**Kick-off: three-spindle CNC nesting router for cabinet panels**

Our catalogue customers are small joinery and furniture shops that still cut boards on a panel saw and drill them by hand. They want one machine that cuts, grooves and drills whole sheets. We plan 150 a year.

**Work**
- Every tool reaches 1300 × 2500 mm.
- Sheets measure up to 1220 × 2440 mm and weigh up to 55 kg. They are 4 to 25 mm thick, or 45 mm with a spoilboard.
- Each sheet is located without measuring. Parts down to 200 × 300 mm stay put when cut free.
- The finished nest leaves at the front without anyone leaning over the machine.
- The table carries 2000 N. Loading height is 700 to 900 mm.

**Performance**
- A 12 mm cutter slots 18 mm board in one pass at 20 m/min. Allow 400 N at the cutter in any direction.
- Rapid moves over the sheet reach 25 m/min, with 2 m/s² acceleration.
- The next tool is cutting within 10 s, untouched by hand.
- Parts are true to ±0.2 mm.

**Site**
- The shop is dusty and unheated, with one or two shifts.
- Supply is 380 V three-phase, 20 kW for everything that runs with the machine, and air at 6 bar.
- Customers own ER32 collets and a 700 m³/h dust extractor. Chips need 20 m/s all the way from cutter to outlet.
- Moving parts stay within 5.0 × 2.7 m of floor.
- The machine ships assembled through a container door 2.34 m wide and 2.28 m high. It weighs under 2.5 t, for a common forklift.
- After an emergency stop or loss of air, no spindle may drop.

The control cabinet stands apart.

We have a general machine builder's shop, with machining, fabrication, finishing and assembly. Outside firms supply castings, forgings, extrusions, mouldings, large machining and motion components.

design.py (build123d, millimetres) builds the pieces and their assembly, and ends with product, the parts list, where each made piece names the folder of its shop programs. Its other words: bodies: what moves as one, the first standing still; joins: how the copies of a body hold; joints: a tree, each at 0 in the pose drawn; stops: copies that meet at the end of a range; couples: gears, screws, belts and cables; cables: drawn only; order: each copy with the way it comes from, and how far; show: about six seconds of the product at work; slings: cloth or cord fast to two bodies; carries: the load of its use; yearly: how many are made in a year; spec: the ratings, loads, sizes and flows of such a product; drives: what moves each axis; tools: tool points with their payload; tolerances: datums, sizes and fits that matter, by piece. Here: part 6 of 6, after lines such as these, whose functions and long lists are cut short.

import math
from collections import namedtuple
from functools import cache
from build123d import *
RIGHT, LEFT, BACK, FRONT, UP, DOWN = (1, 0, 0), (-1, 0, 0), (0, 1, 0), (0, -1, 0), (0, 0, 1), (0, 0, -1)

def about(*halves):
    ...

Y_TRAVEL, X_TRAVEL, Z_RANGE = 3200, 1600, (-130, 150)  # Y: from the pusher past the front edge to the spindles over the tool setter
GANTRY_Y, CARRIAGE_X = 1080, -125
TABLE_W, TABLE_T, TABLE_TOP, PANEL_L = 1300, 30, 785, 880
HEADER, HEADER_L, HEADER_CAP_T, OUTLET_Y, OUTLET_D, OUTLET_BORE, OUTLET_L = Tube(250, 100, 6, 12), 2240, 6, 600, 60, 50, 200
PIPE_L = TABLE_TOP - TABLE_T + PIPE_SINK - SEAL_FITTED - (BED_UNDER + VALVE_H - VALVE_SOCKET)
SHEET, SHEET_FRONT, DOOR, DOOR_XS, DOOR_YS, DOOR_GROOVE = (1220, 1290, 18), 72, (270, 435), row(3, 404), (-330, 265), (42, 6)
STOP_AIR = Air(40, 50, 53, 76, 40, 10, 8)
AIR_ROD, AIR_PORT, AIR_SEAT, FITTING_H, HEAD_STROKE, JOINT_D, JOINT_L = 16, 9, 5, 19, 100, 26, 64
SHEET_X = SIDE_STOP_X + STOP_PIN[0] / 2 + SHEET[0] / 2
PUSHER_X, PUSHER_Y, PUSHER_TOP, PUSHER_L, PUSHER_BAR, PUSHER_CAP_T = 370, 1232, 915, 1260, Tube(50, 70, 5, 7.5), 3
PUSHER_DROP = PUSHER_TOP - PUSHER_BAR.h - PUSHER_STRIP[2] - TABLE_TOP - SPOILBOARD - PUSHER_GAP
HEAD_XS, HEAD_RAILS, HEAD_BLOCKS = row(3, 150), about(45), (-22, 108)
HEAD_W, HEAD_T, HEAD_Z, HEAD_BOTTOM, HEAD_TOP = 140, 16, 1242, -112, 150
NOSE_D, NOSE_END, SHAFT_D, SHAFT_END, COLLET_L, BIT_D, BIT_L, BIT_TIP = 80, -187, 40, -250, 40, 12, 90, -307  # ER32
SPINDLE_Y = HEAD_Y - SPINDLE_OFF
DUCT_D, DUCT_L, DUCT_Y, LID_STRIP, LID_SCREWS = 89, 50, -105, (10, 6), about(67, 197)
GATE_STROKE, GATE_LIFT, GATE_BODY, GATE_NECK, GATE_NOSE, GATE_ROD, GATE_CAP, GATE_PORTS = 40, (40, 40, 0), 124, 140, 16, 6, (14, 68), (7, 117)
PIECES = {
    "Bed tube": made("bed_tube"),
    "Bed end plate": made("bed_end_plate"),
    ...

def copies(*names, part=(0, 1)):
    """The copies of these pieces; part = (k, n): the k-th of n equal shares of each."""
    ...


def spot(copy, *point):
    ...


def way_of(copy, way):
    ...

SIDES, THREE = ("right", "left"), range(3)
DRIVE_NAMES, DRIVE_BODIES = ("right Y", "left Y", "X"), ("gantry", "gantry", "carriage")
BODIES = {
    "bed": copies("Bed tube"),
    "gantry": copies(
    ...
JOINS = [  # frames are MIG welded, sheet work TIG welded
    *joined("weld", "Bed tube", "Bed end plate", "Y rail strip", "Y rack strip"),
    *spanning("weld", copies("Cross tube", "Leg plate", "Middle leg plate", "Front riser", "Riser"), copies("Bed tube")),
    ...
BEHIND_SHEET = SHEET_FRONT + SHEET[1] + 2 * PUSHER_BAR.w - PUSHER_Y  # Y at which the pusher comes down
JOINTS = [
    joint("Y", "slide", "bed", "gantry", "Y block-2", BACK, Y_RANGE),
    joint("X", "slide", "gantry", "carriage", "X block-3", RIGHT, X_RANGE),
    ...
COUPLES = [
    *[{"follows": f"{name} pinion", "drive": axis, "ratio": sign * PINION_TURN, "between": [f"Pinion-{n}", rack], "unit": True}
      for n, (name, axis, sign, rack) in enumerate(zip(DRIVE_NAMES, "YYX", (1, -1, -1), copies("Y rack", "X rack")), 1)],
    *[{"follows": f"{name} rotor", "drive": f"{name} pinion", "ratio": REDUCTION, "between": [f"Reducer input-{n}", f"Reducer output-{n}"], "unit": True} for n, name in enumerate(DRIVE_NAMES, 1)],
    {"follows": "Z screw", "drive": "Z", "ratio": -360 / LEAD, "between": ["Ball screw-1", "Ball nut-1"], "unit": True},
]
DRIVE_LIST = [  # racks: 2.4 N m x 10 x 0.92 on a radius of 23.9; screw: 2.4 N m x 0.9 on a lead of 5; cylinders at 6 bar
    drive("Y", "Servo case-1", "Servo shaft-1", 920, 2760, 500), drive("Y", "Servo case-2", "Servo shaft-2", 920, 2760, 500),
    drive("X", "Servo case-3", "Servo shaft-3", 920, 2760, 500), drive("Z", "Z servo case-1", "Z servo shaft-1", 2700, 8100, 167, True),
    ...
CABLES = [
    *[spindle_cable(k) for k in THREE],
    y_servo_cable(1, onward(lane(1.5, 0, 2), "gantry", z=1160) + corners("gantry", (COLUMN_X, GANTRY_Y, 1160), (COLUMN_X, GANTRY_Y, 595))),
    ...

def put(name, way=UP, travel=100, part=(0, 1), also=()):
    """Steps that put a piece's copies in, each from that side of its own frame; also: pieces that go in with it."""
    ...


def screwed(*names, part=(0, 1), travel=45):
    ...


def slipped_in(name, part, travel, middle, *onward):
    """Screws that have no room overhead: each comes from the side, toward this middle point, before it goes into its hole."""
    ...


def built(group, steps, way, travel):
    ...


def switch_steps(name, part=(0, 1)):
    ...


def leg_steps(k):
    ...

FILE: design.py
def drive_steps(k):
    """The reducer's screws are only nipped up here; the mesh is set, and they are tightened, once the drive stands at its rack."""
    share = (k, 3)
    guard = built(f"{DRIVE_NAMES[k]} pinion guard", [
        {"put": copies("Pinion guard flange", part=share)}, *put("Pinion guard wall", DOWN, 30, share), *screwed("Pinion oiler", "Oiler nut", part=share, travel=25)],
        way_of(f"Pinion guard flange-{k + 1}", DOWN), 60)
    return [*put("Reducer case", UP, 80, share, ("Reducer output", "Reducer input")), *guard,
            *[step for name in ("Reducer washer", "Reducer screw, thread lock") for step in slipped_in(name, share, (42, 30), spot(f"Reducer case-{k + 1}"))],
            *put("Pinion", DOWN, 60, share), *screwed("Pinion washer", "Pinion end screw, thread lock", part=share),
            *put("Servo case", UP, 60, share, ("Servo shaft",)), *screwed("Servo screw", part=share, travel=25)]


def column_steps(k):
    share, out = (k, 2), (RIGHT, LEFT)[k]
    saddle = [*put("Y chain saddle", BACK), *screwed("Saddle screw", "Saddle nut")] * k
    return built(f"{SIDES[k]} column", [
        {"put": copies("Column base", part=share)}, *put("Column tube", UP, 50, share), *put("Column rib", BACK, 150, share), *put("Column cap", UP, 50, share),
        *put("Cap gusset", RIGHT, 100, share), *put("Side plate", DOWN, 50, share), *put("Column knee", RIGHT, 180, share),
        *screwed("Column grommet", "Y oil distributor", "Y distributor screw, thread lock", part=share), *drive_steps(k),
        *switch_steps("Y switch", share), *saddle], out, 150) + screwed("Y block screw", part=share)


def stop_steps(k):
    cylinder, front = (k, 4), (k, 2)
    first = [{"put": copies("Stop cylinder", "Stop rod", part=cylinder)}, *put("Stop reed switch", BACK, 10, cylinder), *screwed("Stop fitting", part=cylinder)]
    if k > 1:
        return [{"group": f"stop {k + 1}", "steps": first}, {"put": [f"@stop {k + 1}"], "path": [[0, 0, -11], [-120, 0, 0]]},
                *screwed("Stop cylinder screw", part=cylinder), *screwed("Side stop stud, thread lock", "Side stop pin", part=(k - 2, 2))]
    return built(f"stop {k + 1}", [
        *first, *put("Stop bracket", DOWN, 90, front), *screwed("Stop cylinder screw", part=cylinder), *screwed("Stop plate", "Stop plate screw, thread lock", part=front)], FRONT, 120)


def spindle_steps(k):
    share = (k, 3)
    return built(f"spindle {k + 1}", [
        {"put": copies("Spindle case", "Spindle shaft", part=share)}, *put("Collet", DOWN, 45, share), *put("Collet nut", DOWN, 30, share), *put("Router bit", DOWN, 50, share)], FRONT, 250)


def hood_steps(k):
    share = (k, 3)
    hood = built(f"hood {k + 1}", [{"put": copies("Hood deck", part=share)}, *screwed("Hood collar", "Hood flange", "Hood spigot", part=share)], DOWN, 200)
    skirt = built(f"skirt {k + 1}", [
        {"put": copies("Hood skirt", part=share)}, *put("Skirt lug", UP, 20, share), *put("Hood brush", DOWN, 30, share), *screwed("Brush screw", part=share, travel=10)], DOWN, 105)
    return [*hood, *screwed("Hood screw, thread lock", part=share, travel=25), *skirt,
            *slipped_in("Skirt thumb screw", share, (15, 20), spot(f"Hood skirt-{k + 1}"), (0, -200, 0))]


ORDER = [
    # The bed is welded, machined and painted, and set on its feet
    {"put": copies("Bed tube")}, *put("Cross tube", UP, 300), {"put": copies("Bed end plate")[::3], "from": FRONT, "travel": 50}, {"put": copies("Bed end plate")[1:3], "from": BACK, "travel": 50},
    *[step for name in ("Y rail strip", "Y rack strip") for k in range(4) for step in put(name, part=(k, 4))],
    *built("header", [{"put": copies("Vacuum header")}, *put("Header cap"), *put("Header outlet")], DOWN, 150),
    *[step for k in THREE for step in leg_steps(k)], *put("Y chain tray", BACK),
    *put("Front riser"), *put("Riser"), *put("Riser cap"), *put("Table bearer", part=(0, 2)), *put("Table bearer", part=(1, 2)), *put("Side stop bracket", BACK), *put("Setter bracket", BACK),
    *put("Foot nut", UP, 40), *put("Foot stud", DOWN, 110, also=("Foot",)),
    # Y guides, vacuum and air, table; rails and racks are pressed against their shoulders as they are screwed down
    *put("Y rail"), *screwed("Y rail screw"), *put("Y rack"), *screwed("Y rack screw", "Y flag screw"), {"put": copies("Y block"), "from": FRONT, "travel": 1750},
    *put("Zone valve", UP, 400), *screwed("Zone valve screw"), *put("Vacuum pipe"), *put("Pipe seal"),
    *put("Connector box"), *put("Air regulator"), *put("Air dump valve"), *put("Stop valve"), *screwed("Connector box screw", "Stop valve screw"), *put("Tool setter"), *screwed("Setter screw"),
    *screwed("Riser grommet", "Leg grommet"),
    *stop_steps(0), *stop_steps(1), *stop_steps(2), *stop_steps(3), *screwed("Stop bracket screw", travel=100), *put("Rail guard", RIGHT, 120), *screwed("Guard screw, thread lock"),
    *put("Middle table panel"), *put("End table panel"), *screwed("Table screw"), *screwed("Side trim tape", "End trim tape"),
    *put("Side trim", FRONT), *put("End trim", DOWN), *put("Zone gasket"), *put("Short zone gasket"), *put("Middle zone gasket"),
    *put("Y buffer bracket", RIGHT), *screwed("Y bracket screw, thread lock", "Y buffer"),
    # Gantry
    *column_steps(0), *column_steps(1),
    *built("beam", [{"put": copies("Beam tube")}, *put("Beam cap"), *put("Beam pad", DOWN), *put("X rail strip"), *put("X rack strip"), *put("X chain tray", BACK)], UP, 100),
    *screwed("Beam washer", "Beam bolt", travel=120),
    {"put": copies("Beam dowel"), "path": [[0, 0, -100], [0, -400, 0]]},  # the gantry is squared first, then reamed and pinned
    *put("X rail"), *screwed("X rail screw"), *put("X rack"), *screwed("X rack screw", "X flag screw"), {"put": copies("X block"), "from": RIGHT, "travel": 1450},
    *put("X buffer plate"), *screwed("X buffer screw", "X buffer"), *put("Pusher valve"), *put("Beam sensor hub"), *put("Oil pump"), *screwed("Beam unit screw, thread lock"),
    *screwed("Beam grommet", "Beam lead grommet", "Hand hole cover", "Hand hole screw, thread lock"),
    *built("pusher", [
        {"put": copies("Pusher bar")}, *put("Pusher cap"), *put("Pusher gusset"), *put("Pusher stem"), *screwed("Pusher screw, thread lock", travel=130), *put("Pusher strip"), *screwed("Pusher strip screw, thread lock"),
        *put("Pusher rail"), *screwed("Pusher rail screw", "Pusher joint", "Pusher stop rod, thread lock"), {"put": copies("Pusher block"), "from": UP, "travel": 190},
        *built("pusher brackets", [{"put": copies("Pusher bracket")}, *put("Pusher rib", BACK, 200), *put("Pusher cylinder", UP, 50, also=("Pusher rod",)), *screwed("Pusher fitting"),
                                   *screwed("Pusher cylinder screw", travel=120), *put("Pusher reed switch", BACK, 10)], UP, 320),
        *screwed("Pusher block screw", "Pusher stop nut", "Pusher stop lock nut")], BACK, 200),
    *screwed("Pusher bracket screw"),
    # Carriage and Z drive
    *built("carriage plate", [{"put": copies("Carriage plate")}, *put("X dog"), *screwed("X dog screw"), *put("Carriage sensor hub"), *put("Oil distributor"), *screwed("Carriage unit screw, thread lock"),
                              *switch_steps("Z switch"), *put("Tower rib", BACK), *screwed("Tower rib screw"), *put("Cable bridge", BACK),
                              *screwed("Bridge screw, thread lock", "Cable gland", "Gland nut")], FRONT, 150),
    *screwed("X block screw"),  # each plate is dialled square to its travel before its blocks' screws are tightened
    *built("X drive", [{"put": copies("X motor shelf")}, *drive_steps(2)], BACK, 250), *screwed("Shelf screw"),
    *screwed("X switch nut", "X switch lock nut", travel=20), *put("X switch"),
    *built("chain arm", [{"put": copies("Chain arm")}, *put("X chain saddle")], BACK, 100), *screwed("Chain arm screw, thread lock"),
    *put("Carriage cheek", FRONT), *screwed("Cheek screw", "Cheek dowel", travel=60),  # the cheeks are dialled parallel first, then reamed and pinned
    *put("Z rail"), *screwed("Z rail screw"), *put("Z buffer seat"), *screwed("Buffer seat screw", "Z buffer", travel=60), {"put": copies("Z block"), "from": UP, "travel": 400},

    *built("ball screw", [{"put": copies("Ball screw", "Ball nut")}, *put("Nut housing", DOWN, 300), *screwed("Ball nut screw"),
                          *put("Fixed support", UP, 100, also=("Fixed bearing ring",)), *screwed("Screw lock nut", "Coupling", travel=60),
                          *put("Floating support", DOWN, 40, also=("Floating bearing ring",))], FRONT, 100),
    *screwed("Support screw", travel=75), *put("Z motor plate"), *screwed("Motor plate screw"), *put("Z servo case", UP, 60, also=("Z servo shaft",)), *screwed("Z servo screw", travel=25),
    # Z slide and heads
    *built("Z plate", [{"put": copies("Z plate")}, *put("Z dog"), *screwed("Z dog screw", "Z flag screw", "Z oil distributor", "Z distributor screw, thread lock", travel=60),
                       *put("Stop lug", BACK), *screwed("Stop lug screw", "Stop lug dowel"), *screwed("Stop bolt", "Stop bolt nut", travel=70)], FRONT, 100),
    *screwed("Z block screw", "Housing screw"), *put("Head rail"), *screwed("Head rail screw"), {"put": copies("Head block"), "from": UP, "travel": 260},
    *built("cylinder bar", [{"put": copies("Cylinder bar")}, *put("Head cylinder", DOWN, 50, also=("Head rod",)), *screwed("Head cylinder screw", travel=170), *screwed("Head check valve", "Head fitting"), *put("Reed switch", BACK, 10),
                            *put("Floating joint", DOWN, 40), *put("Head lug", DOWN, 30)], FRONT, 150),
    *screwed("Bar screw"), *put("Head plate", FRONT), *screwed("Head block screw", "Head lug screw", "Head lug dowel", "Spindle key pin"),
    *[step for k in THREE for step in spindle_steps(k)], *screwed("Spindle screw, thread lock", travel=130), *[step for k in THREE for step in hood_steps(k)],
    # Dust extraction
    *built("hoses", [{"put": copies("Dust hose")}, *put("Lower hose clip", DOWN, 30), *put("Upper hose clip", UP, 30)], UP, 100),
    *built("manifold", [
        {"put": copies("Manifold floor")}, *put("Manifold spigot", DOWN), *put("Manifold rear wall"), *put("Manifold front wall"), *put("Lid strip"), *put("Manifold post", BACK),
        *put("Valve island"), *screwed("Island screw, thread lock", "Island nut", travel=20),
        *built("lid", [{"put": copies("Manifold lid")}, *put("Duct spigot"), *put("Gate cylinder", UP, 120, also=("Gate rod",)), *screwed("Gate cylinder nut", travel=100),
                       *put("Gate disc nut", DOWN, 30), *put("Gate disc", DOWN, 30), *screwed("Gate disc lock nut"), *screwed("Gate fitting", travel=10)], UP, 120),
        *screwed("Lid screw, thread lock")], UP, 100),
    *screwed("Post screw"),
    # Chains, covers and the work
    {"put": copies("Y chain", "X chain"), "in_place": "threaded"},  # they are laid into their trays link by link
    *screwed("Y chain screw", "X chain screw", "Y chain nut", "X chain nut", "Earth terminal", "Earth screw", travel=14),
    *[step for k in (0, 1) for step in built(f"{SIDES[k]} drive cover", [{"put": copies("Drive cover lid", part=(k, 2))}, *put("Drive cover wall", DOWN, 30, (k, 2))], (RIGHT, LEFT)[k], 220)],
    *screwed("Drive cover screw"), {"put": copies("Workpiece"), "path": [[0, 0, 10], [0, -1400, 0]]},
]
CUT = TABLE_TOP + SHEET[2] - DOOR_GROOVE[1] - (HEAD_Z + BIT_TIP - HEAD_STROKE)  # Z with a lowered head at the floor of a groove
GROOVE_MIDDLE = [(size - DOOR_GROOVE[0]) / 2 for size in DOOR]
CUT_XS = [SHEET_X + DOOR_XS[1] + x - CARRIAGE_X - HEAD_XS[2] for x in about(GROOVE_MIDDLE[0])]
CUT_YS = [SHEET_FRONT + SHEET[1] / 2 + DOOR_YS[0] + y - SPINDLE_Y for y in about(GROOVE_MIDDLE[1])]
SHOW = [
    {"move": {"stop 1": STOP_AIR.stroke, "stop 2": STOP_AIR.stroke, "stop 3": STOP_AIR.stroke, "stop 4": STOP_AIR.stroke, "Z": 100}, "seconds": 0.5},
    {"move": {"stop 1": 0, "stop 2": 0, "stop 3": 0, "stop 4": 0, "X": CUT_XS[0], "Y": CUT_YS[1], "head 3": HEAD_STROKE, "gate 1": -GATE_STROKE, "gate 2": -GATE_STROKE, "gate 3": GATE_STROKE}, "seconds": 0.9},
    {"move": {"Z": CUT, "spindle 3": 720}, "seconds": 0.5},
    *[{"move": {**move, "spindle 3": 720 * n}, "seconds": 0.55, "steady": True}
      for n, move in enumerate(({"Y": CUT_YS[0]}, {"X": CUT_XS[1]}, {"Y": CUT_YS[1]}, {"X": CUT_XS[0]}), 2)],
    {"move": {"Z": Z_RANGE[1], "head 3": 0}, "seconds": 0.5},
    {"move": {"X": -450, "Y": 2 * BEHIND_SHEET, "gate 1": 0, "gate 2": 0, "gate 3": 0}, "seconds": 1.1},
    {"move": {"pusher": PUSHER_DROP}, "seconds": 0.3},
    {"move": {"X": 0, "Y": BEHIND_SHEET - PUSHER_BAR.w, "Z": 0}, "seconds": 0.7},
]
GATES_SHUT = {f"gate {n}": -lift for n, lift in enumerate(GATE_LIFT, 1)}
FLOWS = [  # vacuum from each zone of the table to the pump's outlet; dust from each hood, past its gate, to the extractor's duct
    *[{"of": "air", "bar": 0.7, "in": spot(pipe, 0, 0, PIPE_L - 5), "out": spot("Header outlet-1", 0, 0, OUTLET_L - 5), "bore": 35} for pipe in copies("Vacuum pipe")],
    *[{"of": "air", "bar": 0.03, "in": spot(f"Hood spigot-{n}", 0, 0, 5), "out": spot("Duct spigot-1", 0, 0, DUCT_L - 5),
       "open": {**GATES_SHUT, f"gate {n}": GATE_STROKE - lift}, "shut": GATES_SHUT, "bore": 35} for n, lift in enumerate(GATE_LIFT, 1)],
]

product = {
    "name": "Three-spindle CNC nesting router",
    "yearly": 150,
    "pieces": PIECES,
    "bodies": BODIES,
    "joins": JOINS,
    "joints": JOINTS,
    "couples": COUPLES,
    "drives": DRIVE_LIST,
    "stops": [{"joint": f"head {n}", "at": HEAD_STROKE, "between": [f"Head lug-{n}", f"Stop bolt-{n}"]} for n in (1, 2, 3)]
    + [{"joint": "pusher", "at": PUSHER_DROP, "between": ["Pusher stop nut-1", "Pusher bracket-1"]}],
    "tools": [{"on": f"Router bit-{n}", "at": spot(f"Router bit-{n}"), "payload_kg": 1} for n in (1, 2, 3)],
    "slings": [["Y chain-1", "bed", "gantry"], ["X chain-1", "gantry", "carriage"], *[[f"Dust hose-{n}", "Z slide", f"head {n}"] for n in (1, 2, 3)]],
    "cables": CABLES,
    "order": ORDER,
    "show": SHOW,
    "tolerances": {"together": [["Column cap", "Beam pad"], ["Carriage plate", "Carriage cheek"], ["Z plate", "Stop lug"], ["Head plate", "Head lug"]]},
    "carries": [{"on": copies("End table panel", "Middle table panel"), "newtons": 2000}],
    "spec": {"grams": 2080000, "volts": 380, "watts": 20000, "flows": FLOWS},
}
